**Product**
A small hydraulic arm for hands-on recycling exhibits. Visitors steer it from a console outside the glass and pick drink cans out of a pit.

**Who needs it, and why**
We build, install and maintain exhibits for waste plants' visitor centres. Our own technicians will service the arm on site, between school groups.

**Must fit**
- Deck: 880 mm long, 305 mm deep, its top 235 mm above the pit floor. The power unit and controls go below it.
- Glass panes at both ends of the deck; 800 mm free height above it.
- Plinth bolted from below with M8, drilled to suit.
- One 100 V outlet, 340 W at most.
- Our console: 24 V, RS-485.

**Must do**
- Pick up lying cans, 66 mm across and about 120 mm long, up to 0.5 kg.
- Cover the floor from 300 to 550 mm in front of the deck, 200 mm to either side of the middle.
- Swing from side to side in under 6 s.
- Run all day in a room up to 28 °C, moving half the time.

**Safety**
- Solid moving parts stay 40 mm from the panes.
- A 150 N hand push on the gripper's frame, down or sideways, does no damage.
- After a power cut or a burst line, nothing falls faster than 0.5 m/s at the gripper.
- Leaks inside the base stay there.
- Emergency stop to ISO 13850; opening the showcase also stops the arm. Only staff can restart it.

**Volume, mass and cost**
- 3 a year.
- Under 90 kg complete, for our lifting trolley.
- Aim: €12,000 each, with no tooling bill.

**Making it**
Our workshop has woodworking, printing, welding, machining, painting and electronics benches. Regional suppliers cast, mould, cut and bend sheet, heat-treat and plate.

## Design

**What the pit asks of the arm**

I put the slew axis 185 mm behind the deck's front edge. The can field then runs from 485 mm straight ahead to 762 mm at its far corners, where the arm stands 15° off the middle.

Two cases set the strength. In normal work the arm holds a 0.5 kg can at full stretch, about 0.97 m from the slew axis. In the other case a hand pushes the gripper's frame with 150 N.

**Why the arm needs an elbow**

A straight telescopic boom would be simpler. But a line from a shoulder 64 mm above the deck to a can 300 mm out passes 53 mm below the deck's edge, so it would cut through the deck. The arm has to go over the edge and come down.

The boom is 700 mm between pivots and moves from 23.5 to 58.5°. Raised, the elbow's top stands about 710 mm above the deck. With the boom at its lowest, the forearm must drop about 363 mm for the fingers to reach the floor. It is 410 mm long; 350 mm would hang short.

**Keeping the gripper upright**

A powered wrist needs another cylinder, valve and sensor. Two levelling rods do the job passively. Each runs from a crank of about 54 mm to one of 77 mm, so it removes about 70% of its link's swing. Equal cranks would hold the gripper truly upright. But with 54 mm at both ends the rods would carry about 40% more load, and 77 mm at the shoulder would bring its eye to the deck's rear edge. I accept a lean of 4 to 23° where the gripper picks. A differential adjuster, M8 at one end and M8 x 1 at the other, sets each rod's length.

**One bore for every cylinder**

At full stretch the arm and can load the shoulder with about 65 N m, estimated from the links' masses. The lift cylinder's lever is 65 mm there, so it needs 1,000 N. A 16 mm bore at 4.5 MPa gives 905 N and fails. A 22 mm bore gives 380 mm² x 4.5 MPa = 1,710 N, or 1,500 N after losses, which makes 98 N m. At working speed the orifice at the lift's port takes about 390 N of that and leaves 1,110 N; a heavier load rises more slowly.

Slew, reach and grip use the same bore at reduced pressure, so seals and tooling are shared:

- **Reach:** needs about 110 N on its 110 mm lever at full stretch. It is rated at 380 N.
- **Slew:** a cylinder on an 80 mm crank has at least 67 mm of lever in the working range. Its 220 N gives 14.7 N m, against roughly 7 N m to start the stretched arm and overcome friction. A rotary actuator would add another set of spares.
- **Grip:** 200 N through four toggle links gives about 30 N at each jaw. The can weighs 5 N.

The jaws open from 34 to 105 mm, and their fingers bend in under the can.

**A sideways hand sets the links**

At full stretch, 150 N sideways puts about 153 N m into the boom's root. Two separate 40 x 5 flat bars would see about 460 MPa. A 40 x 40 x 2 tube sees about 44 MPa and is lighter. The forearm is 40 x 25 x 2 tube. Solid eyes are welded into both ends of each link and reamed in a jig.

At the shoulder, the bearings' middles are 67 mm apart, so the push alone loads each with 2.3 kN; with the lift's reaction it is about 2.7 kN. Double-row 3001 bearings carry 3.7 kN static. The elbow sees about 1.2 kN and gets plain 6001s.

The turntable sits on a hollow spindle in two taper roller bearings, 120 mm over their outer faces. The 35 mm passage takes the arm's six hoses and five leads up the middle.

**Panes and floor need moving limits**

A fixed stop that protects the panes at full reach would allow only about 18° to either side. Folded, the arm can safely use 32°. Position sensors on slew, lift and reach therefore feed a valve board, which narrows the swing as the arm extends and stops the fingertips 7 to 9 mm above the floor. Rubber buffers stop the slew at 35°. Shims under the lift's knuckle and an 8 mm gauge set the floor height on site.

**The bay under the deck**

A frame of 30 x 30 x 3 tube with plywood and 2 mm steel skins weighs about 21 kg. A case of 5 mm plate would weigh about 31 kg, and the 90 kg limit leaves better uses for that.

Pack, valves and most of the electrics sit on one tray that slides out at the rear. A welded partition keeps oil off the electrics. Slots drain into a 4 L sump under the tray; the tank holds 1.2 L. The manifold stands on end, so its valves come off through the pit wall's opening.

**Making three a year**

The cost aim and the volume rule out patterns and dies. Flat metal parts are laser cut, links are sawn from stock tube, and round parts are turned. Lugs and cheeks are welded first and reamed in line afterwards, so the weldments need no close tolerances before that. The gripper's top and lower plates are aluminium because they hang at the end of the arm. Levelling rod joints run in sintered bronze bushes, and cylinder eyes in PTFE-lined ones that need no grease.

Bearings, seals, ISO 4401-02 valves, power pack, sensors and safety relay are bought. Most can be replaced from stock on a site visit; the slew bearings need a press.

**Oil and leads across moving joints**

The hoses are 6 mm nylon. A rubber bung at the turntable grips them, so they twist inside the spindle and not at their fittings. The gripper's pair follows the boom, arches past the elbow and runs down the forearm with slack for the whole range. The grip cylinder sweeps less oil than its hoses hold, so it has a bleed screw for each chamber.

Pilot check valves hold the arm when power goes. Port reliefs behind them let it yield to a hand. A 0.5 mm orifice at the lift cylinder limits a burst: 0.6 x 0.2 mm² x 77 m/s is about 9 cm³/s, or 24 mm/s at the ram. During lowering, the rod side's 1.5 MPa adds up to 450 N; that makes 29 mm/s, or 0.45 m/s at the gripper.

Both ports of the reach cylinder have a 1 mm orifice. With plain elbows, a burst right at the cylinder could let the forearm swing at about 1 m/s. A 0.5 mm orifice would need 2.2 MPa at working speed, and the reach gets 1.5 MPa. At full stretch the 110 N load makes 0.29 MPa: 0.6 x 0.79 mm² x 26 m/s is about 12 cm³/s, or 32 mm/s at the ram and 0.12 m/s at the gripper. Folded, the lever is about 70 mm. There the pump's 0.8 L/min could drive the ram at 44 mm/s, which makes 0.26 m/s. At working speed the two orifices take about 80 N of the reach's 380 N.

**Assembly and service**

Frame, slew unit and slew cylinder go together first, then deck and loaded tray. Turntable, boom, lift cylinder, elbow plates and forearm follow. The gripper is built on the bench and hung on four screws. All four side panels come off from outside; the deck is screwed on from below.

**Check against the brief**

The changes asked for below aren't in the model that follows yet, and all of them hold up its release.

- **Can field:** met by geometry for cans that lie roughly along the arm. Both finger pairs get under them from about 440 to over 800 mm from the slew axis, and the field needs 485 to 762. Missed for cans that lie crosswise: they are 120 mm long, the jaws open to 105 mm, and the wrist doesn't turn. Unless cans along the arm will do for the buyer, the wrist must turn. That takes another drive, more weight and a check that both jaws of the leaning gripper get under the can.
- **0.5 kg:** met by calculation; the lift has 1,110 N for the 1,000 N it needs, and each jaw grips the 5 N can with 30 N.
- **Side to side:** met; 85 mm of stroke at 17 mm/s takes 5 s.
- **Deck and 800 mm height:** met; with the arm raised and stretched out, the wrist's top stands at about 785 mm.
- **Panes:** met under power, where the valve board's limits keep solid parts 50 mm away. Missed when a hand pushes the arm past those limits: stretched out, it reaches the glass before the buffers stop it at 35°. Slack hose loops may brush the near pane.
- **150 N push:** met by calculation on the gripper's frame, where each wrist bearing sees about 390 N and carries about 0.6 kN static. The same push at the fingertips would overload those bearings.
- **Falling speed:** met by calculation for the forearm, at 0.3 m/s at most. Not yet shown for the boom: 0.45 m/s is too near the limit of 0.5 for an estimated load. The burst has to be tried with the real arm, and the rod side's pressure set lower if it falls too fast. Missed for the can: a burst line at the gripper can let it drop. A spring must hold the jaws shut without oil; its force and its place have to be worked out.
- **All-day running:** a held stick makes 4.5 MPa x 0.8 L/min = 60 W. At half duty and 3 W/K the oil runs 10 K above the room, so at 38 °C on the warmest day, and the pump's own losses come on top. The hoses are rated at 40 °C; to be tested, and warmer oil would call for more cooling.
- **340 W:** to be tested. The 200 W motor and 77 W supply leave 63 W for their losses.
- **Console:** met; 24 V and RS-485 reach it through one socket.
- **Leaks:** missed for a spray and for some drips. The sump holds all the oil that drips through the tray, but a spray could reach the panels' joints and air slots. Seals in the joints and baffles behind the slots on the oil's side must stop it, and the cooling has to be tested with them. The baffles' shape has to be worked out, so that they catch a spray from below and still let the air out. The fan's own slots stay free, since the tank shields them. Drips from the valves' outer ends land beyond the slots and can run off the flat tray outside the sump, so it needs a raised rim. A leak on the arm drips into the pit.
- **Stops:** a two-channel relay cuts all coils and the pump, and a key resets it. The showcase's door switch plugs into the same two channels, so opening the showcase stops the arm too. To be tested to ISO 13850.
- **Mass:** about 81 kg by calculation: frame and skins 21, the steel plates inside 18, slew unit 7, pack and valves with oil 18, arm 14, the rest 3. That is close to 90 kg, so it has to be weighed; a thinner tray would save most easily.
- **Plinth:** met, with four M8 rivet nuts.
- **Cost:** not costed; the parts list and the hours have to be priced before release. The shared bore, stock tube, laser-cut plates and absence of tooling serve it.

Other trade-offs remain. Cans within about 190 mm of the pit's wall stay out of reach, and upright cans must be taken off centre. The reliefs that protect the arm also let a hand push it past the sensors' pane limit. The reach cylinder's stroke must shorten to what the can field needs, and harder slew buffers on stiffer posts must stop the arm 40 mm short of the glass. Their angle has to be worked out for a 150 N push. It must still allow the 22° that the field's near corners need, 200 mm aside at 485 mm, and leaves less room to drop cans. Some sockets on the board accept a neighbour's lead of the same type, so each lead must be marked at its plug with its socket's name; the model has no such marks yet. If valves or stroke sensors are swapped all the same, the board stops the pump, because a stroke doesn't follow its valve.

design.py (build123d, millimetres) builds the pieces and their assembly, and ends with product, the parts list, where each made piece names the folder of its shop programs. Its other words: bodies: what moves as one, the first standing still; joins: how the copies of a body hold; joints: a tree, each at 0 in the pose drawn; stops: copies that meet at the end of a range; loops: pins that close a linkage; cables: drawn only; order: each copy with the way it comes from, and how far; show: about six seconds of the product at work; stands: false if it is held, hung or bolted down; mounted: what a wall, door or bench holds; yearly: how many are made in a year; spec: the ratings, loads, sizes and flows of such a product; drives: what moves each axis; tools: tool points with their payload. Part 1 of 4:

FILE: design.py
"""Hydraulic can-picking arm for a museum exhibit, on the drive bay under its deck. Millimetres and degrees; the pit's floor is z = 0."""

import math
from typing import NamedTuple

from build123d import *


# ---- Pose
SLEW, BOOM_ANGLE, ELBOW_TILT, FOREARM_ANGLE, WRIST_TILT, JAW_OPEN = -31, 41, -6, -95, -11, 6
SLEW_LIMIT, JAW_LIMIT = 35, 24  # lift and reach use their whole strokes: the boom stands at 23.5 to 58.5 degrees, the forearm at 39 to 127 from it

# ---- Interlocks. The valve board reads all three strokes, counted from the closed cylinder, and follows straight lines between these values of the reach stroke
# Slew to either side: gripper and elbow stay 50 from the panes on the deck's ends. Only folded and raised (reach under 10, lift over 20) does the arm swing to its buffers
SLEW_ALLOWED = {0: 32, 25: 32, 50: 28, 75: 25, 100: 23, 130: 20, 165: 18}
# Least lift stroke: the fingertips stay 7 to 9 above the pit's floor, and so get under a lying can's axis from 375 to 855 out. These values are taught on site, on an 8 mm gauge
LIFT_ALLOWED = {0: 0.3, 5: 2.3, 10: 3.7, 20: 5.2, 35: 6, 50: 5.7, 75: 4, 100: 1.4, 112: 0, 165: 0}
DROP_STROKE = 100  # beyond it the jaws don't open: a can lands 375 to 815 out, where it can be picked up again

# ---- Drive bay
DECK_Z, DECK_T, DECK_REAR, DECK_FRONT, DECK_HALF = 235, 15, -120, 185, 440
PANEL_T, REAR_T, TRAY_T, BASE_T = DECK_T, 2, 5, 8
FRAME, FRAME_WALL, FRAME_R = 30, 3, 4  # square tube
FRAME_TOP, FRAME_HALF = DECK_Z - DECK_T, DECK_HALF - PANEL_T
FRAME_REAR, FRAME_FRONT = DECK_REAR + REAR_T, DECK_FRONT - PANEL_T
FRAME_MID, FRAME_GAP = (FRAME_REAR + FRAME_FRONT) / 2, FRAME_FRONT - FRAME_REAR - 2 * FRAME
RAIL_XS, RAIL_ZS = (FRAME_REAR + FRAME / 2, FRAME_FRONT - FRAME / 2), (FRAME / 2, FRAME_TOP - FRAME / 2)
TRAY_SCREW_YS, PANEL_SCREW_YS, DECK_SCREW_YS, END_SCREW = (-80, 80), (-360, 0, 360), (-330, 0, 330), 80  # every panel comes off from outside
PLINTH_BOLT_YS = (-385, 385)  # M8 from under the showcase's plinth
BASE_YS, TRAY_HALF, TRAY_Z = (-95, 315), 388, FRAME + TRAY_T
SUMP_T = 1.5  # a floor between the lower rails, which holds 4 L: three times the oil

# ---- Slew unit
HOUSING_D, HOUSING_L, HOUSING_BORE, FLANGE_D, FLANGE_T, FLANGE_PCD = 100, 116, 70, 138, 8, 120
TAPER_ID, TAPER_OD, TAPER_W, CUP_W, TAPER_SPAN = 50, 80, 20, 15.5, 120  # bearing 32010; the span is over both cones
HOUSING_TOP, CONE_SEAT = FRAME_TOP + FLANGE_T, TAPER_ID + 0.02  # m5
SPINDLE_BORE, SPINDLE_L, HEAD_D, HEAD_T, HEAD_PCD, PILOT_D, PILOT_H = 35, 152, 76, 10, 60, 40, 5
CRANK_R, CRANK_T, CRANK_HUB, CRANK_END, SHANK_D, CRANK_DROP = 80, 15, 36, 13, 12, 5
KEY_W, KEY_H, KEY_L, KEY_SEAT, LOCKNUT_D, LOCKNUT_H = 8, 7, 14, 4, 70, 14
CRANK_Z = HOUSING_TOP - TAPER_SPAN - CRANK_T
ANCHOR, ANCHOR_D, ANCHOR_TIP, ANCHOR_PILOT = (72, 270), 32, 22, 20
BUFFER_LEVER, BUFFER_D, BUFFER_H, BUFFER_POST_T = 64, 25, 15, 12  # the crank meets them at the slew's limits; the stalled drive squeezes them 2.7 of the 3.9 left before the piston bottoms
FELT_OD, FELT_ID, FELT_T = 158, 150, 3.1  # soft felt of 0.15 g/cm3, 3 thick on its glue film; it only brushes the turntable

# ---- Turntable (x, z from the slew axis at deck level)
TABLE_D, TABLE_T, TABLE_GAP = 210, 10, 3
TABLE_TOP = TABLE_GAP + TABLE_T
SHOULDER, CHEEK_EAR, LIFT_FOOT = (-50, 64), (-92, 97), (70, 56)
CHEEK_REAR, CHEEK_FRONT, CHEEK_KNEE, CHEEK_PEAK, LIFT_LUG_HEEL = -85, -5, 68, (-25, 105), 33
GUIDE_X, GUIDE_YS, GUIDE_H, GUIDE_T = 78, (13, 67), 50, 3
GUIDE_HOLES = [(22 + 12 * k, 55) for k in range(4)]  # y, z of the four cylinder hoses
COLLAR_H, GROMMET_D = 22, 8
BUNG_SEAT, BUNG_Z, BUNG_T, RISER_R = 37, 0, 6, 12.5  # the bung lies low, so that the hoses can turn under the lowered boom
RISERS = {  # angle and diameter of each hose and lead in the spindle
    "open": (250, 6), "shut": (285, 6), "lift down": (325, 6), "reach back": (0, 6), "reach out": (35, 6), "lift up": (70, 6),
    "reach check": (102, 3), "lift check": (128, 3), "box": (156, 4), "jaws shut": (188, 5), "reach stroke": (218, 3),
}

# ---- Links
PLATE_T, FORK, EAR_R = 5, 21, 10  # every fork is 2 x FORK wide inside
LINK_W, LINK_WALL, LINK_R = 40, 2, 3  # EN 10305-5 tube
PLUG_L, PLUG_PLAY, PLUG_R, SEAM_R, SEAM_ROOM = 8, 0.8, 3, 9, 1  # an eye's plug clears the tube's tolerance, corners and seam
BOOM_L, BOOM_H, BOOM_EYE = 700, 40, 24
LIFT_HEAD, REACH_FOOT, BOOM_LUG_TAIL = (286, -38), (311, -48), 350
BOOM_PAD_X, BOOM_PAD = 311, (86, 34, 4)  # leads the lugs' load into the tube's sides
FOREARM_L, FOREARM_H, FOREARM_EYE, REACH_HEAD = 410, 25, 18, (125, -26)
PAD_L, PAD_W, PAD_T = 44, 32, 3
ELBOW_PITCH, REAR_EAR, FRONT_EAR, ELBOW_SPACERS, SPACER_D = 44, (-68, 37), (83, 37), ((1, 30), (13, -30)), 10
ELBOW_KEEL, ELBOW_CHIN = ((8, -39), (49, -39)), (85, -19)
WRIST_EAR, WRIST_HALF, WRIST_DROP, FOOT_T, FOOT_SCREWS = (55, 54), 22, 21, 6, (14, 11)
BOX_X, BOX_L, BOX_W, BOX_H, BOX_WALL, LID_T, BOX_SCREW, LID_SCREWS, GLAND_Y, GLAND_Z = 316, 63, 40, 31, 3, 3, 17, (27.5, 16), 6.5, 20
BOOM_CLIPS = ((180, -1), (243, -1), (370, -1), (243, 1), (510, 1))  # along the boom, and its side
FOREARM_CLIPS, CLIP_FOOT, CLIP_Y, CLIP_SLOT, FOREARM_TIE = (210, 280), 10, 20, 7, 268

# ---- Pivots
BEARING_ID, BEARING_OD, BEARING_W = 12, 28, 8  # bearing 6001, at the elbow
SHOULDER_BEARING_W = 12  # double-row bearing 3001: 3.7 kN static, against 2.7 kN when a hand pushes the outstretched gripper sideways
OVAL_R, OVAL_END, OVAL_BOLT, OVAL_T, OVAL_FLOOR, OVAL_ANGLE = 17, 6.5, 24, 3, 1.5, 40
OVAL_PILOT, OVAL_PILOT_H, OVAL_BORE = 25, 3, 22
BEARING_Y = FORK + PLATE_T + OVAL_FLOOR
WRIST_BEARING_OD, WRIST_BEARING_W, SHIM_T = 16, 5, 0.8  # bearing 688, with shims picked to suit the fork
PIN_D, BUSH_OD, BUSH_L, RUN = 8, 10, 10, 0.04  # RUN: a running fit's play, off the shaft
PIN_FIT = PIN_D + 0.03  # each pin is pressed into the near plate of its fork, so that it turns only in its bushes
LEAD, CLIP_END = 0.4, 2.5  # lead-in chamfer; a pin's end beyond its clip's face
EDGE_BREAK = 0.3  # on the turntable and the steel panels, which are too large to tumble
BEARING_SEAT, WRIST_SEAT = BEARING_OD - 0.02, WRIST_BEARING_OD - 0.01  # N7

# ---- Levelling rods (distances from the pin at the adjuster's end)
# Each runs from a short ear to a longer one, so the gripper leans a little with the arm: 4 to 23 degrees inward where it picks off the floor
LEVEL_D, LEVEL_BORE, BOSS_D, BOSS_L, BOSS_SEAT = 12, 7, 18, 41, 6.5
SHORT_END, ADJUSTER_AT, ADJUSTER_D, ADJUSTER_L, STUD_L, STUD_ROOM = 78, 103, 15, 66, 38, 22
BOOM_ROD_L, FOREARM_ROD_L = 492, 200

# ---- Cylinders (along the axis from the cap's pin)
BARREL_OD, BORE, ROD_D = 28, 22, 10
STROKES = {"slew": 100, "lift": 60, "reach": 165}
KNUCKLES = {"slew": 25, "lift": 25, "reach": 50}
EYE_R, EYE_T, CAP_NECK, CAP_END, KNUCKLE_NECK, KNUCKLE_D = 9, 10, 13, 24, 12, 16
LUG_GAP = EYE_T / 2 + 0.5
END_THREAD, END_PITCH, SPIGOT, SEAL_SEAT, SEAL_L = 24, 1, 10, 25.4, 2.7  # for O-ring 22 x 2
GLAND_D, GLAND_L, GLAND_PORT, NOSE_D, NOSE_L, PORT_AT, GALLERY_D = 23, 17, 10.5, 20, 11, 5, 13
GLAND_SPIGOT, GLAND_GROOVE_D, GLAND_GROOVE_AT, GLAND_RIM_D, GLAND_RIM = 8, 19, 3, 25.7, 2  # for O-ring 19 x 2
NUT_THREAD, NUT_THREAD_L, NUT_D, NUT_FLATS, NUT_LIP = 27, 6, 32, 30, 2.5  # M27 x 1
ROD_SEAL_D, ROD_SEAL_W, SEAL_WALL, ROD_HOLE, GUIDE_BUSH_L = 14, 3.8, 1.2, 10.3, 5
WIPER_D, WIPER_T, WIPER_LIP = 16, 3, 1.5
BUSH_AT = WIPER_T + 0.2  # from the nose's tip to the guide bush
SEAL_AT = BUSH_AT + GUIDE_BUSH_L + SEAL_WALL  # and to the rod seal's groove
RECESS_D, RECESS = 19, 0.6  # lets the oil behind a piston that lies on its cap or gland
PISTON_L, GROOVE_D, GROOVE_W, GROOVES = 16, 17, 3, (1.5, 6.5, 11.5)
PISTON_STUD, KNUCKLE_STUD, RELIEF_L, STUD_SEAL_D = 14, 11, 2, 8.4  # O-ring 6 x 1.5 in the relief of the piston's stud
ROD_FLATS, FLATS_L, SPANNER_PCD = 8, 6, 12.5  # a rod is held by its flats, a piston by two holes in its back
# When closed: the lift's piston bottoms with the fingertips 8 above the pit's floor at 112 of reach stroke, the reach's before the forearm can fold on the elbow's spacer
ROD_SHOWS = {"slew": 9, "lift": 7.5, "reach": 12}
SHIMS, SHIM_D = {"slew": 0, "lift": 1.5, "reach": 0}, 14  # 0 to 3 under the lift's knuckle set its closed length on site, in steps of 0.1: 1.3 at the fingertips
FITTING_RISE, FITTING_L, SWITCH_R, SWITCH_L, SWITCH_D = 10, 14, 17.2, 18, 6
PROBE_R, PROBE_D, PROBE_OVER, PROBE_LEAD = 17.7, 7, 6, 50  # a position sensor lies along each barrel, so far past the magnet's travel, and so many degrees before the reed switch
BAND_STROKES, SWITCH_TURNS = {"slew": (15, 85), "lift": (8, 55), "reach": (10, 150)}, {"slew": 180, "lift": 100, "reach": 100}  # the reed switch sits in the first band

# ---- Gripper (from the wrist pivot)
GRIP_L, GRIP_W, TOP_T, LOWER_T, POST_D, POST_L, POSTS = 100, 106, 6, 5, 8, 61, (42, 45)
LOWER_Z = -WRIST_DROP - TOP_T - POST_L  # top face of the lower plate
BODY_D, BODY_H, BODY_PCD, BODY_FLOOR = 48, 52, 36, 6.5
UNDERCUT_D, UNDERCUT_W, SEAL_LEAD_IN = 25, 4, 20  # at each end of the bore: ports and bleeds open here, where no seal touches; the lead-in's angle
UNDERCUTS = BODY_H - (SPIGOT - 1) - UNDERCUT_W, BODY_FLOOR  # their lower edges
BODY_PORTS, PASSAGE_D = [(angle, z + 1.5) for angle, z in zip((70, 110), UNDERCUTS)], 2.5  # angle and height
BLEED_ZS, BLEED_D, BLEED_SEAT_D, BLEED_SEAT = [z + UNDERCUT_W - 0.9 for z in UNDERCUTS], 1.5, 9, 1  # at each undercut's top, on the side that the gripper's lean raises
PLUG_HEAD, PLUG_STOP, STOP_BOSS_D, GRIP_NOSE_L = 3, 5, 14, 9.5  # bosses on plug and piston keep the seals short of the undercuts
PLATE_SCREWS, LOWER_SCREWS = ((-29, -45), (29, -45)), ((-24, -16), (24, -16))
JAW_HINGE, JAW_BAR_HALF, JAW_BAR_T, JAW_LUG, JAW_SCREW = (26, -113), 43, 12, 24, 8
FINGER_X, FINGER_W, FINGER_T, FINGER_TOP, FINGER_KNEE, FINGER_TIP, FINGER_BEND, FINGER_R = 38, 10, 3, 6, 52, 35, 20, 6
CROSS_BAR_AT, CROSS_BAR_W, PAD_FROM, GRIP_PAD_T, PAD_HOLES, PAD_HOLE_D = 37, 12, 6, 3, (15, 29), 3
BRACKET_T, BRACKET_X, BRACKET_SCREW, SENSOR_YS, SENSOR_Z = 6, 43.3, 20, (-33.5, 41), -128
CROSSHEAD, CROSSHEAD_PIN, TOGGLE_L, TOGGLE_R, TOGGLE_T, JAW_PIN = 12, 10, 28, 4.5, 2, 5
GRIP_ROD_L = 37

# ---- On the tray, the rear panel and the service panel
# The manifold stands on its end: its valves point at the pit wall and come off through that opening
MANIFOLD_AT, MANIFOLD, STATIONS, PORT_ZS = (4, -175), (144, 60, 68), (-51, -17, 17, 51), (17, 51)
MANIFOLD_FEET, SANDWICH_H, VALVE_H, FEED_XS = (24, 22), 25, 32, (-17, 34)
STACK_H = 3 * SANDWICH_H + VALVE_H
VALVE_BOLTS = ((-11.25, 12), (-12, -12), (12, -12), (11.25, 12))  # ISO 4401-02
PACK_AT, PACK_FEET, PACK_H, MOTOR_D, TANK, PACK_GLAND = (24, -305), (30, 52), 110, 90, (90, 130, 125), (70, 0, 138)
FAN_AT, FAN, FAN_T, FAN_SCREW = (PACK_AT[1], 110), 80, 15, 35.75  # y, z; it blows the room's air on to the tank
DRAINS = [(x, y, 90) for x in (-78, 130) for y in (-330, -160, 0)] + [(130, y, 90) for y in (160, 320)] + [(x, y, 0) for x in (-30, 85) for y in (-376, 80)]  # x, y, turn
PARTITION_AT, PARTITION_H, PARTITION_T, PARTITION_R = (30, 100), 145, 2, 2  # its outer corner
PARTITION_HOLES, PARTITION_HOLE_D, MOTOR_GLAND_D = {"spindle": (-30, 100), "valves": (150, 150), "motor": (215, 150)}, 22, 12  # x or y, and z
# P-clips under the base plate carry the motor's lead, and the valves' leads as a loom of their own, 90 above the crank: bore, x of the loop, and each y
# Two more hold the slew's hoses down on the tray, under the sweep of crank pin and barrel
LEAD_CLIPS, CLIP_T = {"motor": (6, 128, (155, 75, -5, -85)), "loom": (11, 100, (85, 20, -45)), "slew": (6, 100, (115, -10))}, 1.5
BOARD_AT, BOARD, BOARD_T, BOARD_R, BOARD_HOLES, STANDOFF = (-50, 173), (100, 130), 1.6, 2, (44, 59), 12
PLUGS = {  # middle of each socket on the valve board
    "grip": (-30, -57), "lift": (-14, -57), "reach": (2, -57), "slew": (18, -57), "fan": (32, -57), "unloader": (-43, -43),
    "supply": (-30, 57), "contactor": (-16, 57), "stop": (-2, 57), "console": (16, 57),
    "slew check": (43, -43), "slew stroke": (43, -31), "lift check": (43, -19), "reach check": (43, -7), "reach stroke": (43, 5), "jaws shut": (43, 19), "box": (43, 37),
}
SUPPLY_AT, SUPPLY, SUPPLY_SCREW = (-60, 290), (99, 97, 30), 27.5
CONTACTOR_AT, CONTACTOR, CONTACTOR_SCREWS = (-75, 364), (58, 45, 57), (24, 17)
RELAY_AT, RELAY, RELAY_SCREW = (8, 305), (22.5, 100, 110), 56
TRAY_EARTH, FRAME_EARTH, REAR_EARTH = (-34, 375), (10, 298), (378, 110)
VENTS = [(y, z) for y in (-150, -40, SUPPLY_AT[1] - 40) for z in (62, 162)]  # the fan's air leaves by them
INLET_AT, SOCKET_AT = (330, 140), (140, 140)  # y, z
STOP_AT, RESET_AT, GUARD_AT = (80, 160), (30, 160), (55, 115)  # on the service panel at the far end, clear of the console
INLET_CUT, INLET_SCREW, SOCKET_D, SOCKET_SCREW, STOP_D = (28, 48), 20, 20, 15, 22

RIVET_NUTS = {4: (6, 3.5, 8.5), 5: (7, 4.5, 10), 8: (11, 5, 14)}  # hole, depth to the thread, length as set
COARSE = {3: 0.5, 4: 0.7, 5: 0.8, 6: 1, 8: 1.25}
UP, DOWN = (0, 0, 1), (0, 0, -1)
ON_FLOOR = (Align.CENTER, Align.CENTER, Align.MIN)


# ---- Sketches and holes that the pieces share
def polar(radius, angle, about=(0, 0)):
    return about[0] + radius * math.cos(math.radians(angle)), about[1] + radius * math.sin(math.radians(angle))


def ring_of(count, diameter, first=0):
    return [polar(diameter / 2, first + k * 360 / count) for k in range(count)]


def corners(x, y):
    return [(-x, -y), (x, -y), (x, y), (-x, y)]


def section(*points, ball=0):
    """Half section about Z through (diameter, z) or (diameter, z, chamfer); ball rounds the lower end about the origin."""
    spots, path = [Vector(p[0] / 2, p[1]) for p in points], []
    for k, (p, here) in enumerate(zip(points, spots)):
        path += [here + (other - here).normalized() * p[2] for other in (spots[k - 1], spots[(k + 1) % len(spots)])] if len(p) > 2 else [here]
    with BuildSketch(Plane.XZ) as sketch:
        with BuildLine():
            if ball:
                Polyline((ball, 0), *path, (0, -ball))
                CenterArc((0, 0), ball, -90, 90)
            else:
                Polyline(*path, close=True)
        make_face()
    return sketch.sketch


def outline(*points, ears=(), blend=0):
    """Flat outline through (x, y) or (x, y, radius), with round ears (x, y, radius) that blend into it."""
    with BuildSketch() as sketch:
        with BuildLine():
            Polyline(*[p[:2] for p in points], close=True)
        make_face()
        for x, y, radius in [p for p in points if len(p) > 2]:
            fillet(sketch.vertices().sort_by_distance((x, y, 0))[0], radius)
        for x, y, radius in ears:
            with Locations((x, y)):
                Circle(radius)
            fillet([v for v in sketch.vertices() if abs(math.dist((v.X, v.Y), (x, y)) - radius) < 1e-4 and abs(v.X - x - radius) > 1e-4], blend)
    return sketch.sketch


def belt(*wheels):
    """Flat outline drawn taut, anticlockwise, round (x, y, radius): 0 is a sharp corner, a negative radius a hollow."""
    runs = []
    for a, b in zip(wheels, wheels[1:] + wheels[:1]):
        out = math.degrees(math.atan2(b[1] - a[1], b[0] - a[0]) - math.acos((a[2] - b[2]) / math.dist(a[:2], b[:2])))
        runs.append((polar(a[2], out, a), polar(b[2], out, b)))
    with BuildSketch() as sketch:
        with BuildLine():
            for (start, end), (after, _), wheel in zip(runs, runs[1:] + runs[:1], wheels[1:] + wheels[:1]):
                Line(start, end)
                if wheel[2]:
                    TangentArc(end, after, tangent=Vector(end) - Vector(start))
        make_face()
    return sketch.sketch


class Bore(NamedTuple):
    """A hole from its mouth: kind is drill, ream or tap; a blind one is drilled to `drilled` and ends in the drill's point."""

    kind: str
    at: tuple
    along: tuple
    d: float
    depth: float
    drilled: float = 0
    pitch: float = 0
    sink: float = 0

    @property
    def core(self):
        return round(self.d - {"drill": 0, "ream": 0.2 if self.d < 13 else 0.5, "tap": self.pitch - 0.01}[self.kind], 1)


def drill(at, d, depth, along=DOWN, blind=False, sink=0):
    return Bore("drill", at, along, d, depth, depth * blind, sink=sink)


def ream(at, d, depth, along=DOWN):
    return Bore("ream", at, along, d, depth, sink=round(d + 2 * LEAD, 1))


def ream_through(at, d, depth, along=DOWN):
    """With a lead-in at its far end too."""
    return [ream(at, d, depth, along), ream(tuple(Vector(at) + Vector(along) * depth), d, 1, tuple(-v for v in along))]


def tap(at, d, depth, along=DOWN, drilled=0, pitch=0):
    return Bore("tap", at, along, d, depth, drilled, pitch or COARSE[d])


def rivet_hole(at, d, wall, along=DOWN):
    return drill(at, RIVET_NUTS[d][0], wall, along, sink=RIVET_NUTS[d][0] + 1.4)


def cut_bores(bores):
    for b in bores:
        mouth = [(b.sink, 0), (b.d, (b.sink - b.d) / 2)] if b.sink else [(b.d, 0)]
        pilot = [(b.core, b.depth), (b.core, b.drilled)] if b.drilled > b.depth else []
        point = b.drilled + 0.3 * b.core if b.drilled else b.depth
        revolve(Plane(b.at, z_dir=b.along) * section((0, 0), *mouth, (b.d, b.depth), *pilot, (0, point)), Axis(b.at, b.along), mode=Mode.SUBTRACT)


def stud(d, root, tip, pitch=0):
    """Outline of a threaded end from its shoulder at z = root: relief, thread, chamfer."""
    pitch, way = pitch or COARSE[d], math.copysign(1, tip - root)
    core = round(d - 1.4 * pitch, 1)
    return [(core, root), (core, root + RELIEF_L * way), (d, root + RELIEF_L * way, 0.6 * pitch), (d, tip, 0.7 * pitch)]


def clip_end(d, groove, at):
    """Outline of a pin's end beyond z = at, with the groove of a DIN 6799 E-clip."""
    return [(d, at), (groove, at), (groove, at + 0.8), (d, at + 0.8), (d, at + CLIP_END, LEAD), (0, at + CLIP_END)]


def cut_flats(across, start, end):
    """Two spanner flats, square to x, between those z."""
    with Locations(*[(side * across, 0, start) for side in (-1, 1)]):
        Box(across, 2 * across, end - start, align=ON_FLOOR, mode=Mode.SUBTRACT)


def tube_section(width, height, wall, radius):
    with BuildSketch(Plane.YZ) as sketch:
        RectangleRounded(width, height, radius)
        RectangleRounded(width - 2 * wall, height - 2 * wall, radius - wall, mode=Mode.SUBTRACT)
    return sketch.sketch


def plate(shape, thickness, bores=()):
    with BuildPart() as part:
        extrude(shape, thickness, dir=UP)
        cut_bores(bores)
    return part.part


def turned(*points, bores=(), ball=0):
    with BuildPart() as part:
        revolve(section(*points, ball=ball), Axis.Z)
        cut_bores(bores)
    return part.part


def sleeve(outer, inner, length, lead=0):
    edge = (lead,) * bool(lead)
    return turned((inner, 0, *edge), (outer, 0, *edge), (outer, length, *edge), (inner, length, *edge))


# ---- Drive bay
CSK_M5, CSK_WOOD, WOOD_PILOT, PILOT_DEPTH = 11.2, 8, 2.8, 11  # ISO 10642; 4 mm wood screws
LONG_RAIL_BORES = [  # all four rails are drilled alike
    *[rivet_hole((y, 0, -FRAME / 2), 8, FRAME_WALL, UP) for y in PLINTH_BOLT_YS],
    *[rivet_hole((y, 0, FRAME / 2), 5, FRAME_WALL) for y in TRAY_SCREW_YS],
    *[rivet_hole((y, -FRAME / 2, 0), 5, FRAME_WALL, (0, 1, 0)) for y in PANEL_SCREW_YS],
    *[drill((y, 0, -FRAME / 2), 4.5, FRAME, UP, sink=CSK_WOOD) for y in DECK_SCREW_YS],
]
CROSS_RAIL_BORES = [rivet_hole((x, -FRAME / 2, 0), 5, FRAME_WALL, (0, 1, 0)) for x in (-END_SCREW, END_SCREW)]
LEG_L = FRAME_TOP - 2 * FRAME


def frame_tube(length, bores=()):
    with BuildPart() as part:
        extrude(tube_section(FRAME, FRAME, FRAME_WALL, FRAME_R), length / 2, both=True)
        cut_bores(bores)
    return part.part


def make_long_rail():
    return frame_tube(2 * FRAME_HALF, LONG_RAIL_BORES)


def make_cross_rail():
    return frame_tube(FRAME_GAP, CROSS_RAIL_BORES)


def make_leg():
    return frame_tube(LEG_L)


def make_sump_plate():
    return plate(outline(*corners(FRAME_GAP / 2, FRAME_HALF - FRAME)), SUMP_T)


FLANGE_BOLTS = ring_of(6, FLANGE_PCD, 30)
LEAD_CLIP_SCREWS = {name: [(x - bore / 2 - CLIP_T - 5, y) for y in ys] for name, (bore, x, ys) in LEAD_CLIPS.items()}
BASE_PLATE_BORES = [
    *[tap((*p, BASE_T), d, BASE_T) for d, spots in ((8, FLANGE_BOLTS), (4, [FRAME_EARTH, *LEAD_CLIP_SCREWS["motor"], *LEAD_CLIP_SCREWS["loom"]])) for p in spots],
    drill((*ANCHOR, BASE_T), ANCHOR_PILOT, BASE_T),
]


def make_base_plate():
    with BuildPart() as part:
        with BuildSketch():
            with Locations((FRAME_MID, sum(BASE_YS) / 2)):
                Rectangle(FRAME_GAP, BASE_YS[1] - BASE_YS[0])
            Circle(HOUSING_D / 2 + 0.2, mode=Mode.SUBTRACT)
        extrude(amount=BASE_T)
        cut_bores(BASE_PLATE_BORES)
    return part.part


ANCHOR_L = FRAME_TOP - BASE_T - CRANK_Z
WASHER_T = 1.6
JOURNAL = EYE_T + WASHER_T + 1  # the play takes up what the welded post is off the crank's level
ANCHOR_BORE = Bore("ream", (0, 0, ANCHOR_L), DOWN, SHANK_D, CRANK_T, CRANK_T + 3, sink=SHANK_D + 2 * LEAD)


def make_anchor_post():
    pilot, tip = ANCHOR_PILOT - 0.1, [(ANCHOR_D, ANCHOR_L - 14), (ANCHOR_TIP, ANCHOR_L - 5), (ANCHOR_TIP, ANCHOR_L, LEAD), (0, ANCHOR_L)]
    return turned((0, -6), (pilot, -6, LEAD), (pilot, 0), (ANCHOR_D, 0), *tip, bores=[ANCHOR_BORE])


DECK_SCREWS, TRAY_SCREWS = ([(x, y) for x in RAIL_XS for y in ys] for ys in (DECK_SCREW_YS, TRAY_SCREW_YS))
WALL_SCREWS = [(y, z) for z in RAIL_ZS for y in PANEL_SCREW_YS]  # pit wall and rear panel
END_SCREWS = [(x, z) for x in (-END_SCREW, END_SCREW) for z in RAIL_ZS]
DECK_HOLE = FLANGE_D + 6
DECK_BORES = [drill((*p, DECK_T), WOOD_PILOT, PILOT_DEPTH) for p in DECK_SCREWS]  # the deck is drawn underside up
PIT_WALL_BORES, END_PANEL_BORES = ([drill((*p, PANEL_T), 5.5, PANEL_T, sink=CSK_M5) for p in spots] for spots in (WALL_SCREWS, END_SCREWS))  # flush heads, painted over


def make_deck():
    with BuildPart() as part:
        with BuildSketch():
            with Locations((DECK_REAR, -DECK_HALF)):
                Rectangle(DECK_FRONT - DECK_REAR, 2 * DECK_HALF, align=Align.MIN)
            Circle(DECK_HOLE / 2, mode=Mode.SUBTRACT)
        extrude(amount=DECK_T)
        cut_bores(DECK_BORES)
    return part.part


def panel(width, bores):
    with BuildPart() as part:
        Box(width, FRAME_TOP, PANEL_T, align=(Align.CENTER, Align.MIN, Align.MIN))
        cut_bores(bores)
    return part.part


def make_pit_wall():
    return panel(2 * DECK_HALF, PIT_WALL_BORES)


def make_end_panel():
    return panel(FRAME_FRONT - FRAME_REAR, END_PANEL_BORES)


def around(centre, offsets):
    return [(centre[0] + x, centre[1] + y) for x, y in offsets]


INLET_SCREWS, SOCKET_SCREWS, GUARD_SCREWS = (around(at, [(-half, 0), (half, 0)]) for at, half in ((INLET_AT, INLET_SCREW), (SOCKET_AT, SOCKET_SCREW), (GUARD_AT, SOCKET_SCREW)))
FAN_SCREWS = around(FAN_AT, corners(FAN_SCREW, FAN_SCREW))


def air_slots():
    with BuildSketch() as sketch:
        with Locations(*VENTS), GridLocations(0, 12, 1, 4):
            SlotOverall(90, 5)  # vents
        for rise in range(-32, 33, 8):
            with Locations((FAN_AT[0], FAN_AT[1] + rise)):
                SlotOverall(2 * round(math.sqrt((FAN / 2 - 2) ** 2 - rise**2)), 5)  # the fan's finger guard
    return sketch.sketch


def make_rear_panel():
    with BuildPart() as part:
        Box(2 * DECK_HALF, FRAME_TOP, REAR_T, align=(Align.CENTER, Align.MIN, Align.MIN))
        extrude(air_slots(), REAR_T, dir=UP, mode=Mode.SUBTRACT)
        chamfer(part.faces().filter_by(Plane.XY).edges(), EDGE_BREAK)
        with BuildSketch():
            with Locations(*WALL_SCREWS):
                Circle(5.5 / 2)
            with Locations(*INLET_SCREWS, *SOCKET_SCREWS, *FAN_SCREWS):
                Circle(3.4 / 2)
            with Locations(REAR_EARTH):
                Circle(4.3 / 2)
            with Locations(INLET_AT):
                RectangleRounded(INLET_CUT[0] + 0.4, INLET_CUT[1] + 0.4, 1)
            with Locations(SOCKET_AT):
                Circle(SOCKET_D / 2 + 0.2)
        extrude(amount=REAR_T, mode=Mode.SUBTRACT)
    return part.part


def make_service_panel():
    with BuildPart() as part:
        Box(FRAME_FRONT - FRAME_REAR, FRAME_TOP, REAR_T, align=(Align.CENTER, Align.MIN, Align.MIN))
        chamfer(part.faces().filter_by(Plane.XY).edges(), EDGE_BREAK)
        with BuildSketch():
            with Locations(*END_SCREWS):
                Circle(5.5 / 2)
            with Locations(*GUARD_SCREWS):
                Circle(3.4 / 2)
            with Locations(GUARD_AT):
                Circle(SOCKET_D / 2 + 0.2)
            with Locations(STOP_AT, RESET_AT):
                Circle(STOP_D / 2 + 0.15)  # IEC 60947-5-1 mounting holes
        extrude(amount=REAR_T, mode=Mode.SUBTRACT)
    return part.part


MANIFOLD_SCREWS = around(MANIFOLD_AT, corners(*MANIFOLD_FEET))
PACK_HOLES = around((PACK_FEET[0] + 28, 0), corners(*PACK_FEET))
PACK_SCREWS = around(PACK_AT, PACK_HOLES)
RELAY_FEET = around(RELAY_AT, [(0, -RELAY_SCREW), (0, RELAY_SCREW)])
BOARD_SCREWS = around(BOARD_AT, corners(*BOARD_HOLES))
SUPPLY_SCREWS = around(SUPPLY_AT, [(0, -SUPPLY_SCREW), (0, SUPPLY_SCREW)])
CONTACTOR_FEET = around(CONTACTOR_AT, corners(*CONTACTOR_SCREWS)[::2])
TRAY_BORES = [
    *[tap((*p, TRAY_T), d, TRAY_T) for d, spots in ((5, PACK_SCREWS), (4, [*CONTACTOR_FEET, *RELAY_FEET, TRAY_EARTH, *LEAD_CLIP_SCREWS["slew"]])) for p in spots],
    *[drill((*p, TRAY_T), d, TRAY_T) for d, spots in ((4.2, BOARD_SCREWS), (3.4, SUPPLY_SCREWS)) for p in spots],
]


def make_tray():
    with BuildPart() as part:
        with BuildSketch():
            with Locations((FRAME_MID, 0)):
                RectangleRounded(FRAME_FRONT - FRAME_REAR - 4, 2 * TRAY_HALF, 5)
            with Locations(*TRAY_SCREWS, *MANIFOLD_SCREWS):
                Circle(5.5 / 2, mode=Mode.SUBTRACT)
            for x, y, turn in DRAINS:
                with Locations((x, y)):
                    SlotOverall(90, 12, rotation=turn, mode=Mode.SUBTRACT)  # drains to the sump; they also give the fingers a hold
        extrude(amount=TRAY_T)
        cut_bores(TRAY_BORES)
    return part.part


PARTITION_LEGS = TRAY_HALF - PARTITION_AT[1], PARTITION_AT[0] - FRAME_REAR - 8  # outside lengths, along y and along x
PARTITION_GLANDS = [(y - PARTITION_AT[1], z - TRAY_Z, d) for (y, z), d in ((PARTITION_HOLES["valves"], PARTITION_HOLE_D), (PARTITION_HOLES["motor"], MOTOR_GLAND_D + 0.4))]  # in the long leg
PARTITION_SIDE_GLAND = PARTITION_AT[0] - PARTITION_HOLES["spindle"][0], PARTITION_HOLES["spindle"][1] - TRAY_Z


def make_partition():
    """Keeps oil off the electrics. The long leg lies along x, and the short one is bent up at x = 0."""
    (long, short), t = PARTITION_LEGS, PARTITION_T
    with BuildPart() as part:
        extrude(Plane.XZ * outline((long, 0), (long, t), (t, t, PARTITION_R), (t, short), (0, short), (0, 0, PARTITION_R + t)), PARTITION_H, dir=(0, -1, 0))
        cut_bores([drill((x, -y, t), d, t) for x, y, d in PARTITION_GLANDS])
        cut_bores([drill((0, -PARTITION_SIDE_GLAND[1], PARTITION_SIDE_GLAND[0]), PARTITION_HOLE_D, t, (1, 0, 0))])
    return part.part


# ---- Slew unit
LOWER_SEAT, CUP_SEAT = TAPER_W - TAPER_SPAN, TAPER_OD - 0.03  # N7
SLEW_HOUSING_BORES = [drill((*p, 0), 9, FLANGE_T) for p in FLANGE_BOLTS]


def make_slew_housing():
    outside = (FLANGE_D, 0, 1), (FLANGE_D, -FLANGE_T, 1), (HOUSING_D, -FLANGE_T), (HOUSING_D, -HOUSING_L, 1)
    inside = (CUP_SEAT, -HOUSING_L, 0.5), (CUP_SEAT, LOWER_SEAT), (HOUSING_BORE, LOWER_SEAT), (HOUSING_BORE, -TAPER_W), (CUP_SEAT, -TAPER_W), (CUP_SEAT, 0, 1)
    return turned(*outside, *inside, bores=SLEW_HOUSING_BORES)


TABLE_BOLTS = ring_of(6, HEAD_PCD, 30)
SPINDLE_BORES = [tap((*p, HEAD_T), 6, HEAD_T) for p in TABLE_BOLTS]
KEY_Z, THREAD_Z = -TAPER_SPAN - CRANK_T / 2, -TAPER_SPAN - CRANK_T + 0.5


def make_spindle():
    pilot, top, waist = PILOT_D - 0.03, HEAD_T + PILOT_H, TAPER_ID - 0.6
    head = (SPINDLE_BORE, top, 0.5), (pilot, top, 0.5), (pilot, HEAD_T), (HEAD_D, HEAD_T, 0.5), (HEAD_D, 0, 0.5)
    seats = (CONE_SEAT, 0), (CONE_SEAT, -TAPER_W - 1), (waist, -TAPER_W - 3), (waist, LOWER_SEAT + 3), (CONE_SEAT, LOWER_SEAT + 1), (CONE_SEAT, THREAD_Z)
    thread = (47.8, THREAD_Z), (47.8, THREAD_Z - 3), (TAPER_ID, THREAD_Z - 3, 1), (TAPER_ID, -SPINDLE_L, 1), (SPINDLE_BORE, -SPINDLE_L, 1)  # M50 x 1.5
    with BuildPart() as part:
        revolve(section(*head, *seats, *thread), Axis.Z)
        with BuildSketch(Plane.YZ.offset(TAPER_ID / 2 - KEY_SEAT)), Locations((0, KEY_Z)):
            SlotOverall(KEY_L + KEY_W, KEY_W, rotation=90)  # DIN 6885 keyway
        extrude(amount=KEY_W, mode=Mode.SUBTRACT)
        cut_bores(SPINDLE_BORES)
    return part.part


CRANK_BORES = [ream((CRANK_R, 0, CRANK_T), SHANK_D, CRANK_T)]
CRANK_BORE, KEYWAY_TO = TAPER_ID + 0.1, TAPER_ID / 2 + 3.3


def make_crank():
    with BuildPart() as part:
        extrude(belt((0, 0, CRANK_HUB), (CRANK_R, 0, CRANK_END)), CRANK_T, dir=UP)
        cut_bores([ream((0, 0, CRANK_T), CRANK_BORE, CRANK_T), *CRANK_BORES])
        Box(KEYWAY_TO, KEY_W, CRANK_T, align=(Align.MIN, Align.CENTER, Align.MIN), mode=Mode.SUBTRACT)
    return part.part


FLANK_ANGLE = math.degrees(math.acos((CRANK_HUB - CRANK_END) / CRANK_R))  # of the normal to the crank's flank
BUFFER_Z = CRANK_Z + CRANK_T / 2
BUFFER_POST_BORES = [tap((0, 0, BUFFER_POST_T), 6, BUFFER_POST_T)]


def make_buffer_post():
    half, top = BUFFER_D / 2, FRAME_TOP - BASE_T - BUFFER_Z
    return plate(belt((0, 0, half), (top, -half, 0), (top, half, 0)), BUFFER_POST_T, BUFFER_POST_BORES)


SHANK_FIT = SHANK_D + 0.04


def make_slew_pin():
    collar = (15, 0), (15, CRANK_DROP, LEAD), (PIN_D - RUN, CRANK_DROP)
    return turned((0, 1 - CRANK_T), (SHANK_FIT, 1 - CRANK_T, LEAD), (SHANK_FIT, 0), *collar, *clip_end(PIN_D - RUN, 6, CRANK_DROP + JOURNAL))


def make_dust_ring():
    return sleeve(FELT_OD, FELT_ID, FELT_T)


# ---- Turntable
TURNTABLE_BORES = [drill((*p, TABLE_T), 6.6, TABLE_T) for p in TABLE_BOLTS]


def make_turntable():
    with BuildPart() as part:
        Cylinder(TABLE_D / 2, TABLE_T, align=ON_FLOOR)
        chamfer(part.edges().filter_by(GeomType.CIRCLE), EDGE_BREAK)
        cut_bores([ream((0, 0, TABLE_T), PILOT_D, TABLE_T), *TURNTABLE_BORES])
    return part.part


def oval_bolts(centre):
    return [polar(side * OVAL_BOLT, -OVAL_ANGLE, centre) for side in (-1, 1)]


def pivot_bores(centre):
    return [ream((*centre, PLATE_T), OVAL_PILOT, PLATE_T)] + [tap((*p, PLATE_T), 5, PLATE_T) for p in oval_bolts(centre)]


def pin_bores(*centres):
    return [ream((*p, PLATE_T), PIN_D, PLATE_T) for p in centres]


CHEEK_BORES = pivot_bores(SHOULDER) + pin_bores(CHEEK_EAR)
LIFT_LUG_BORES, BOOM_LUG_BORES, FOREARM_LUG_BORES = pin_bores(LIFT_FOOT), pin_bores(LIFT_HEAD, REACH_FOOT), pin_bores((0, REACH_HEAD[1]))


def make_cheek():
    front = (CHEEK_FRONT, TABLE_TOP, 0), (CHEEK_FRONT - 5, CHEEK_KNEE, 5), (CHEEK_PEAK[0] - 4, CHEEK_PEAK[1] - 5, 5)
    return plate(belt((CHEEK_REAR, TABLE_TOP, 0), *front, (*CHEEK_EAR, EAR_R), (CHEEK_REAR - 15, CHEEK_KNEE, -15)), PLATE_T, CHEEK_BORES)


def make_lift_lug():
    return plate(belt((LIFT_LUG_HEEL, TABLE_TOP, 0), (LIFT_FOOT[0] + EAR_R + 2, TABLE_TOP, 0), (*LIFT_FOOT, EAR_R)), PLATE_T, LIFT_LUG_BORES)


HOSE_GUIDE_BORES = [drill((*p, GUIDE_T), GROMMET_D, GUIDE_T) for p in GUIDE_HOLES]


def make_hose_guide():
    (near, far), top = GUIDE_YS, TABLE_TOP + GUIDE_H
    return plate(outline((near, TABLE_TOP), (far, TABLE_TOP), (far, top, 4), (near, top, 4)), GUIDE_T, HOSE_GUIDE_BORES)


def make_hose_collar():
    foot = PILOT_H - TABLE_T
    return turned((SPINDLE_BORE, foot), (PILOT_D + 0.1, foot, LEAD), (PILOT_D + 0.1, COLLAR_H, LEAD), (BUNG_SEAT, COLLAR_H, 0.7), (BUNG_SEAT, BUNG_Z), (SPINDLE_BORE, BUNG_Z))


def make_hose_bung():
    """Grips hoses and leads where they leave the turntable; each is pushed into its notch from the side."""
    with BuildPart() as part:
        with BuildSketch():
            Circle(BUNG_SEAT / 2 + 0.3)
            for angle, d in RISERS.values():
                with PolarLocations(RISER_R, 1, angle):
                    Circle(d / 2, mode=Mode.SUBTRACT)
                    Rectangle(RISER_R, 2, align=(Align.MIN, Align.CENTER), mode=Mode.SUBTRACT)
        extrude(amount=BUNG_T)
    return part.part


# ---- Boom and forearm: rectangular tubes with a solid eye welded into each end
BOOM_TUBE_BORES = [rivet_hole((x, side * CLIP_FOOT, -BOOM_H / 2), 4, LINK_WALL, UP) for x, side in BOOM_CLIPS]
FOREARM_TUBE_BORES = [rivet_hole((x, -CLIP_FOOT, FOREARM_H / 2), 4, LINK_WALL) for x in FOREARM_CLIPS] + [rivet_hole((BOX_X + x, 0, -FOREARM_H / 2), 4, LINK_WALL, UP) for x in (-BOX_SCREW, BOX_SCREW)]


def link_tube(height, eye, length, bores):
    with BuildPart() as part:
        extrude(Pos(eye, 0, 0) * tube_section(LINK_W, height, LINK_WALL, LINK_R), length - 2 * eye)
        cut_bores(bores)
    return part.part


def make_boom_tube():
    return link_tube(BOOM_H, BOOM_EYE, BOOM_L, BOOM_TUBE_BORES)


def make_forearm_tube():
    return link_tube(FOREARM_H, FOREARM_EYE, FOREARM_L, FOREARM_TUBE_BORES)


PIVOT_EYE_BORES, WRIST_EYE_BORES = (ream_through((0, 0, LINK_W / 2), d, LINK_W) for d in (BEARING_ID, WRIST_SEAT))


def plug_section(height):
    """Only keeps an eye in place for the weld: a link's two pivots are reamed in one jig afterwards."""
    less = 2 * LINK_WALL + PLUG_PLAY
    with BuildSketch() as sketch:
        RectangleRounded(height - less, LINK_W - less, PLUG_R)
        with GridLocations(height - less + 2 * (SEAM_R - SEAM_ROOM), 0, 2, 1):
            Circle(SEAM_R, mode=Mode.SUBTRACT)
    return sketch.sketch


def link_eye(height, reach, bores):
    with BuildPart() as part:
        extrude(belt((0, 0, height / 2), (reach, -height / 2, 0), (reach, height / 2, 0)), LINK_W / 2, both=True)
        extrude(Plane.YZ.offset(reach) * plug_section(height), PLUG_L, dir=(1, 0, 0))
        chamfer(part.faces().sort_by(Axis.X)[-1].edges(), 1)
        cut_bores(bores)
    return part.part


def make_boom_eye():
    return link_eye(BOOM_H, BOOM_EYE, PIVOT_EYE_BORES)


def make_elbow_eye():
    return link_eye(FOREARM_H, FOREARM_EYE, PIVOT_EYE_BORES)


def make_wrist_eye():
    return link_eye(FOREARM_H, FOREARM_EYE, WRIST_EYE_BORES)


def make_boom_lug():
    root, toe = -BOOM_H / 2 - BOOM_PAD[2], REACH_FOOT[0] + EAR_R
    tail = (toe + 4, root - 8, -4), (BOOM_LUG_TAIL - 2, root - 1.5, 1.5), (BOOM_LUG_TAIL, root, 0)
    return plate(belt((LIFT_HEAD[0] - EAR_R, root, 0), (*LIFT_HEAD, EAR_R), (*REACH_FOOT, EAR_R), *tail), PLATE_T, BOOM_LUG_BORES)


def make_boom_pad():
    return plate(outline(*[(*p, 2) for p in corners(BOOM_PAD[0] / 2, BOOM_PAD[1] / 2)]), BOOM_PAD[2])


def make_forearm_pad():
    return plate(outline(*[(*p, 2) for p in corners(PAD_L / 2, PAD_W / 2)]), PAD_T)


def make_forearm_lug():
    root = -FOREARM_H / 2 - PAD_T
    return plate(belt((-13, root, 0), (0, REACH_HEAD[1], EAR_R), (13, root, 0)), PLATE_T, FOREARM_LUG_BORES)


ELBOW_PIVOTS = (0, 0), (ELBOW_PITCH, 0)
ELBOW_PLATE_BORES = [b for p in ELBOW_PIVOTS for b in pivot_bores(p)] + pin_bores(REAR_EAR, FRONT_EAR) + [drill((*p, PLATE_T), 5.5, PLATE_T) for p in ELBOW_SPACERS]


def make_elbow_plate():
    blend, top = 15, REAR_EAR[1]
    keel = [(x, z + 6, 6) for x, z in ELBOW_KEEL]
    chin = (ELBOW_CHIN[0] - 6, ELBOW_CHIN[1] + 4, 6), (ELBOW_CHIN[0] + blend, FRONT_EAR[1] - 21, -blend)
    ridge = (FRONT_EAR[0] - 22, top + blend, -blend), (REAR_EAR[0] + 26, top + blend, -blend)
    return plate(belt((*REAR_EAR, EAR_R), *keel, *chin, (*FRONT_EAR, EAR_R), *ridge), PLATE_T, ELBOW_PLATE_BORES)


def end_taps(length, d, depth):
    return [tap((0, 0, side * length / 2), d, depth, (0, 0, -side), depth + 3) for side in (1, -1)]


def tapped_bar(diameter, length, bores):
    return turned((0, -length / 2), (diameter, -length / 2, LEAD), (diameter, length / 2, LEAD), (0, length / 2), bores=bores)


SHAFT_D = BEARING_ID - 0.01  # g6
SHAFT_L, SHOULDER_SHAFT_L = (2 * (BEARING_Y + width) - 0.6 for width in (BEARING_W, SHOULDER_BEARING_W))  # screws and washers clamp the inner rings
CROSS_PIN_L = 2 * (FORK + PLATE_T) + 0.6  # a cross pin's screws seat on the pin, and don't squeeze the fork
PIVOT_SHAFT_BORES, SHOULDER_SHAFT_BORES = end_taps(SHAFT_L, 8, 15), end_taps(SHOULDER_SHAFT_L, 8, 15)
ELBOW_SPACER_BORES, CROSS_PIN_BORES, POST_BORES = end_taps(2 * FORK, 5, 10), end_taps(CROSS_PIN_L, 5, 10), end_taps(POST_L, 5, 10)


def make_elbow_spacer():
    return tapped_bar(SPACER_D, 2 * FORK, ELBOW_SPACER_BORES)


def make_pivot_shaft():
    return tapped_bar(SHAFT_D, SHAFT_L, PIVOT_SHAFT_BORES)


def make_shoulder_shaft():
    return tapped_bar(SHAFT_D, SHOULDER_SHAFT_L, SHOULDER_SHAFT_BORES)


def make_cross_pin():
    end = CROSS_PIN_L / 2
    return turned((0, -end), (PIN_D - RUN, -end, LEAD), (PIN_D - RUN, FORK), (PIN_FIT, FORK), (PIN_FIT, end, LEAD), (0, end), bores=CROSS_PIN_BORES)


def make_spacer_ring():
    return sleeve(16, BEARING_ID + 0.1, BEARING_Y - LINK_W / 2, 0.3)  # faced to suit its fork, so that the bearings run without end load


BEARING_HOUSING_BORES = [drill((side * OVAL_BOLT, 0, OVAL_T), 5.5, OVAL_T) for side in (-1, 1)]

def oval_housing(width):
    top = OVAL_FLOOR + width
    with BuildPart() as part:
        extrude(belt((-OVAL_BOLT, 0, OVAL_END), (0, 0, OVAL_R), (OVAL_BOLT, 0, OVAL_END), (0, 0, OVAL_R)), OVAL_T, dir=UP)
        revolve(section((0, -OVAL_PILOT_H), (OVAL_PILOT - 0.05, -OVAL_PILOT_H, LEAD), (OVAL_PILOT - 0.05, 0), (2 * OVAL_R, 0), (2 * OVAL_R, top, LEAD), (0, top)), Axis.Z)
        cut_bores([ream((0, 0, top), BEARING_SEAT, width), drill((0, 0, top), OVAL_BORE, top + OVAL_PILOT_H), *BEARING_HOUSING_BORES])
    return part.part


def make_bearing_housing():
    return oval_housing(BEARING_W)


def make_shoulder_housing():
    return oval_housing(SHOULDER_BEARING_W)


WRIST_GAP = LINK_W - 2 * WRIST_BEARING_W


def make_wrist_sleeve():
    return sleeve(WRIST_BEARING_OD - 0.1, 13, WRIST_GAP, 0.3)


def make_wrist_spacer():
    """Between the inner rings; the sleeve keeps it near enough the middle for the pin to find it."""
    return turned((PIN_D + 0.1, 0, 0.3), (12, 0, 0.7), (12, WRIST_GAP, 0.7), (PIN_D + 0.1, WRIST_GAP, 0.3))


# ---- Levelling rods; the adjuster is a differential screw, M8 at one end and M8 x 1 at the other
ROD_BOSS_BORES = ream_through((0, 0, BOSS_L / 2), BUSH_OD, BOSS_L)
SHORT_ROD_BORES = [tap((0, 0, SHORT_END), 8, STUD_ROOM, DOWN, STUD_ROOM + 4)]
LONG_ROD_BORES = [tap((0, 0, 0), 8, STUD_ROOM, UP, pitch=1)]


def make_rod_boss():
    with BuildPart() as part:
        revolve(section((0, -BOSS_L / 2), (BOSS_D, -BOSS_L / 2, LEAD), (BOSS_D, BOSS_L / 2, LEAD), (0, BOSS_L / 2)), Axis.Z)
        cut_bores([drill((BOSS_D / 2, 0, 0), LEVEL_D + 0.1, BOSS_D / 2 - BOSS_SEAT, (-1, 0, 0)), *ROD_BOSS_BORES])
    return part.part


def make_short_rod():
    return turned((0, BOSS_SEAT), (LEVEL_D, BOSS_SEAT), (LEVEL_D, SHORT_END, LEAD), (0, SHORT_END), bores=SHORT_ROD_BORES)


def long_rod(length):
    return turned((LEVEL_BORE, 0), (LEVEL_D, 0), (LEVEL_D, length), (LEVEL_BORE, length), bores=LONG_ROD_BORES)


def make_boom_rod():
    return long_rod(BOOM_ROD_L)


def make_forearm_rod():
    return long_rod(FOREARM_ROD_L)


ADJUSTER_BORES = [drill((ADJUSTER_D / 2, 0, ADJUSTER_L / 2), 4, ADJUSTER_D, (-1, 0, 0))]  # for a tommy bar


def make_adjuster():
    coarse, fine = stud(8, 0, -STUD_L), stud(8, ADJUSTER_L, ADJUSTER_L + STUD_L, 1)
    return turned((0, -STUD_L), *coarse[::-1], (ADJUSTER_D, 0, 1), (ADJUSTER_D, ADJUSTER_L, 1), *fine, (0, ADJUSTER_L + STUD_L), bores=ADJUSTER_BORES)


# ---- Cylinders
def spigot(root, way):
    """Outline of the screwed end of a cap or plug, from its shoulder: O-ring seat, M24 x 1 thread, pilot."""
    z = [root + way * step for step in (0, SEAL_L, SPIGOT - 1.5, SPIGOT)]
    return [(BORE, z[0]), (BORE, z[1]), (END_THREAD, z[1], 0.3), (END_THREAD, z[2], 0.6), (BORE - 0.2, z[2]), (BORE - 0.2, z[3], LEAD)]


def mouth(end, way):
    """Outline of the barrel's end that takes a spigot, from the end face inward."""
    z, core = [end + way * step for step in (0, SEAL_L, SPIGOT - 1, SPIGOT + 0.5, SPIGOT + 1.4)], END_THREAD - END_PITCH
    return [(SEAL_SEAT, z[0], 0.3), (SEAL_SEAT, z[1]), (END_THREAD, z[1]), (END_THREAD, z[2]), (core, z[2]), (core, z[3]), (BORE, z[4])]


def rod_way(tip, way):
    """Outline inside a nose, from its tip inward: the seats of wiper and bush, the cup seal's groove between two walls, and the oil gallery."""
    z = [tip + way * (SEAL_AT + step) for step in (-SEAL_WALL, 0, ROD_SEAL_W, ROD_SEAL_W + SEAL_WALL)]
    wiper = (WIPER_D, tip, LEAD), (WIPER_D, tip + way * WIPER_T), (ROD_SEAL_D, tip + way * WIPER_T, 0.3)
    return [*wiper, (ROD_SEAL_D, z[0]), (ROD_HOLE, z[0]), (ROD_HOLE, z[1]), (ROD_SEAL_D, z[1]), (ROD_SEAL_D, z[2]), (ROD_HOLE, z[2]), (ROD_HOLE, z[3]), (GALLERY_D, z[3])]


def barrel_length(name):
    return SPIGOT + PISTON_L + STROKES[name] + GLAND_SPIGOT


def rod_length(name):
    return STROKES[name] + GLAND_SPIGOT + GLAND_L + NOSE_L + ROD_SHOWS[name]


def closed_length(name):
    return CAP_END + SPIGOT + PISTON_L + rod_length(name) + SHIMS[name] + KNUCKLES[name]


NUT_STUD = NUT_THREAD_L + RELIEF_L + 0.5


def barrel(name):
    length = barrel_length(name)
    gland_end = (BARREL_OD, length - NUT_STUD, 0.3), *stud(NUT_THREAD, length - NUT_STUD, length, END_PITCH), (BORE + 1.2, length), (BORE, length - 1.8)
    return turned((BARREL_OD, 0, 0.3), *gland_end, *mouth(0, 1)[::-1])


def make_slew_barrel():
    return barrel("slew")


def make_lift_barrel():
    return barrel("lift")


def make_reach_barrel():
    return barrel("reach")


EYE_BORE = ream((0, EYE_T / 2, 0), BUSH_OD, EYE_T, (0, -1, 0))


def eyed(points, neck, bores):
    """A turned piece with a ball end, flatted to a tongue as far as neck."""
    with BuildPart() as part:
        revolve(section(*points, ball=EYE_R), Axis.Z)
        with Locations(*[(0, side * (EYE_T / 2 + EYE_R), neck) for side in (-1, 1)]):
            Box(4 * EYE_R, 2 * EYE_R, neck + EYE_R, align=(Align.CENTER, Align.CENTER, Align.MAX), mode=Mode.SUBTRACT)
        cut_bores(bores)
    return part.part


CAP_PORT = CAP_END - PORT_AT
CAP_BORES = [drill((0, 0, CAP_END + SPIGOT), 6, SPIGOT + PORT_AT + 3, blind=True), tap((BARREL_OD / 2, 0, CAP_PORT), 6, 8, (-1, 0, 0), 12), EYE_BORE]


def make_cap():
    face = CAP_END + SPIGOT
    return eyed([(2 * EYE_R, CAP_NECK), (BARREL_OD, CAP_NECK, 1), (BARREL_OD, CAP_END, 0.3), *spigot(CAP_END, 1), (RECESS_D, face), (RECESS_D, face - RECESS), (0, face - RECESS)], CAP_NECK, CAP_BORES)


def knuckle_bores(length):
    return [tap((0, 0, length), 8, KNUCKLE_STUD + 2, DOWN, KNUCKLE_STUD + 4.5), EYE_BORE]


SHORT_KNUCKLE_BORES, LONG_KNUCKLE_BORES = knuckle_bores(KNUCKLES["lift"]), knuckle_bores(KNUCKLES["reach"])


def knuckle(length):
    return eyed([(2 * EYE_R, KNUCKLE_NECK + 2), (KNUCKLE_D, KNUCKLE_NECK + 5), (KNUCKLE_D, length, 1), (0, length)], KNUCKLE_NECK, knuckle_bores(length))


def make_short_knuckle():
    return knuckle(KNUCKLES["lift"])


def make_long_knuckle():
    return knuckle(KNUCKLES["reach"])


GLAND_BORES = [tap((GLAND_D / 2, 0, GLAND_PORT), 6, 6.5, (-1, 0, 0))]


def make_gland():
    """Slides into the barrel and turns freely there, until its port is in line with the cap's and the gland nut clamps its rim."""
    tip, pilot, near, far = GLAND_L + NOSE_L, BORE - 0.05, -GLAND_GROOVE_AT, -GLAND_GROOVE_AT - SEAL_L
    inner = (pilot, -GLAND_SPIGOT, LEAD), (pilot, far), (GLAND_GROOVE_D, far), (GLAND_GROOVE_D, near), (pilot, near), (pilot, 0)
    outer = (GLAND_RIM_D, 0), (GLAND_RIM_D, GLAND_RIM), (GLAND_D, GLAND_RIM), (GLAND_D, GLAND_L, LEAD), (NOSE_D, GLAND_L), (NOSE_D, tip, LEAD)
    recess = (GALLERY_D, RECESS - GLAND_SPIGOT), (RECESS_D, RECESS - GLAND_SPIGOT), (RECESS_D, -GLAND_SPIGOT)
    return turned(*inner, *outer, *rod_way(tip, -1), *recess, bores=GLAND_BORES)


NUT_TOP = GLAND_RIM + NUT_LIP
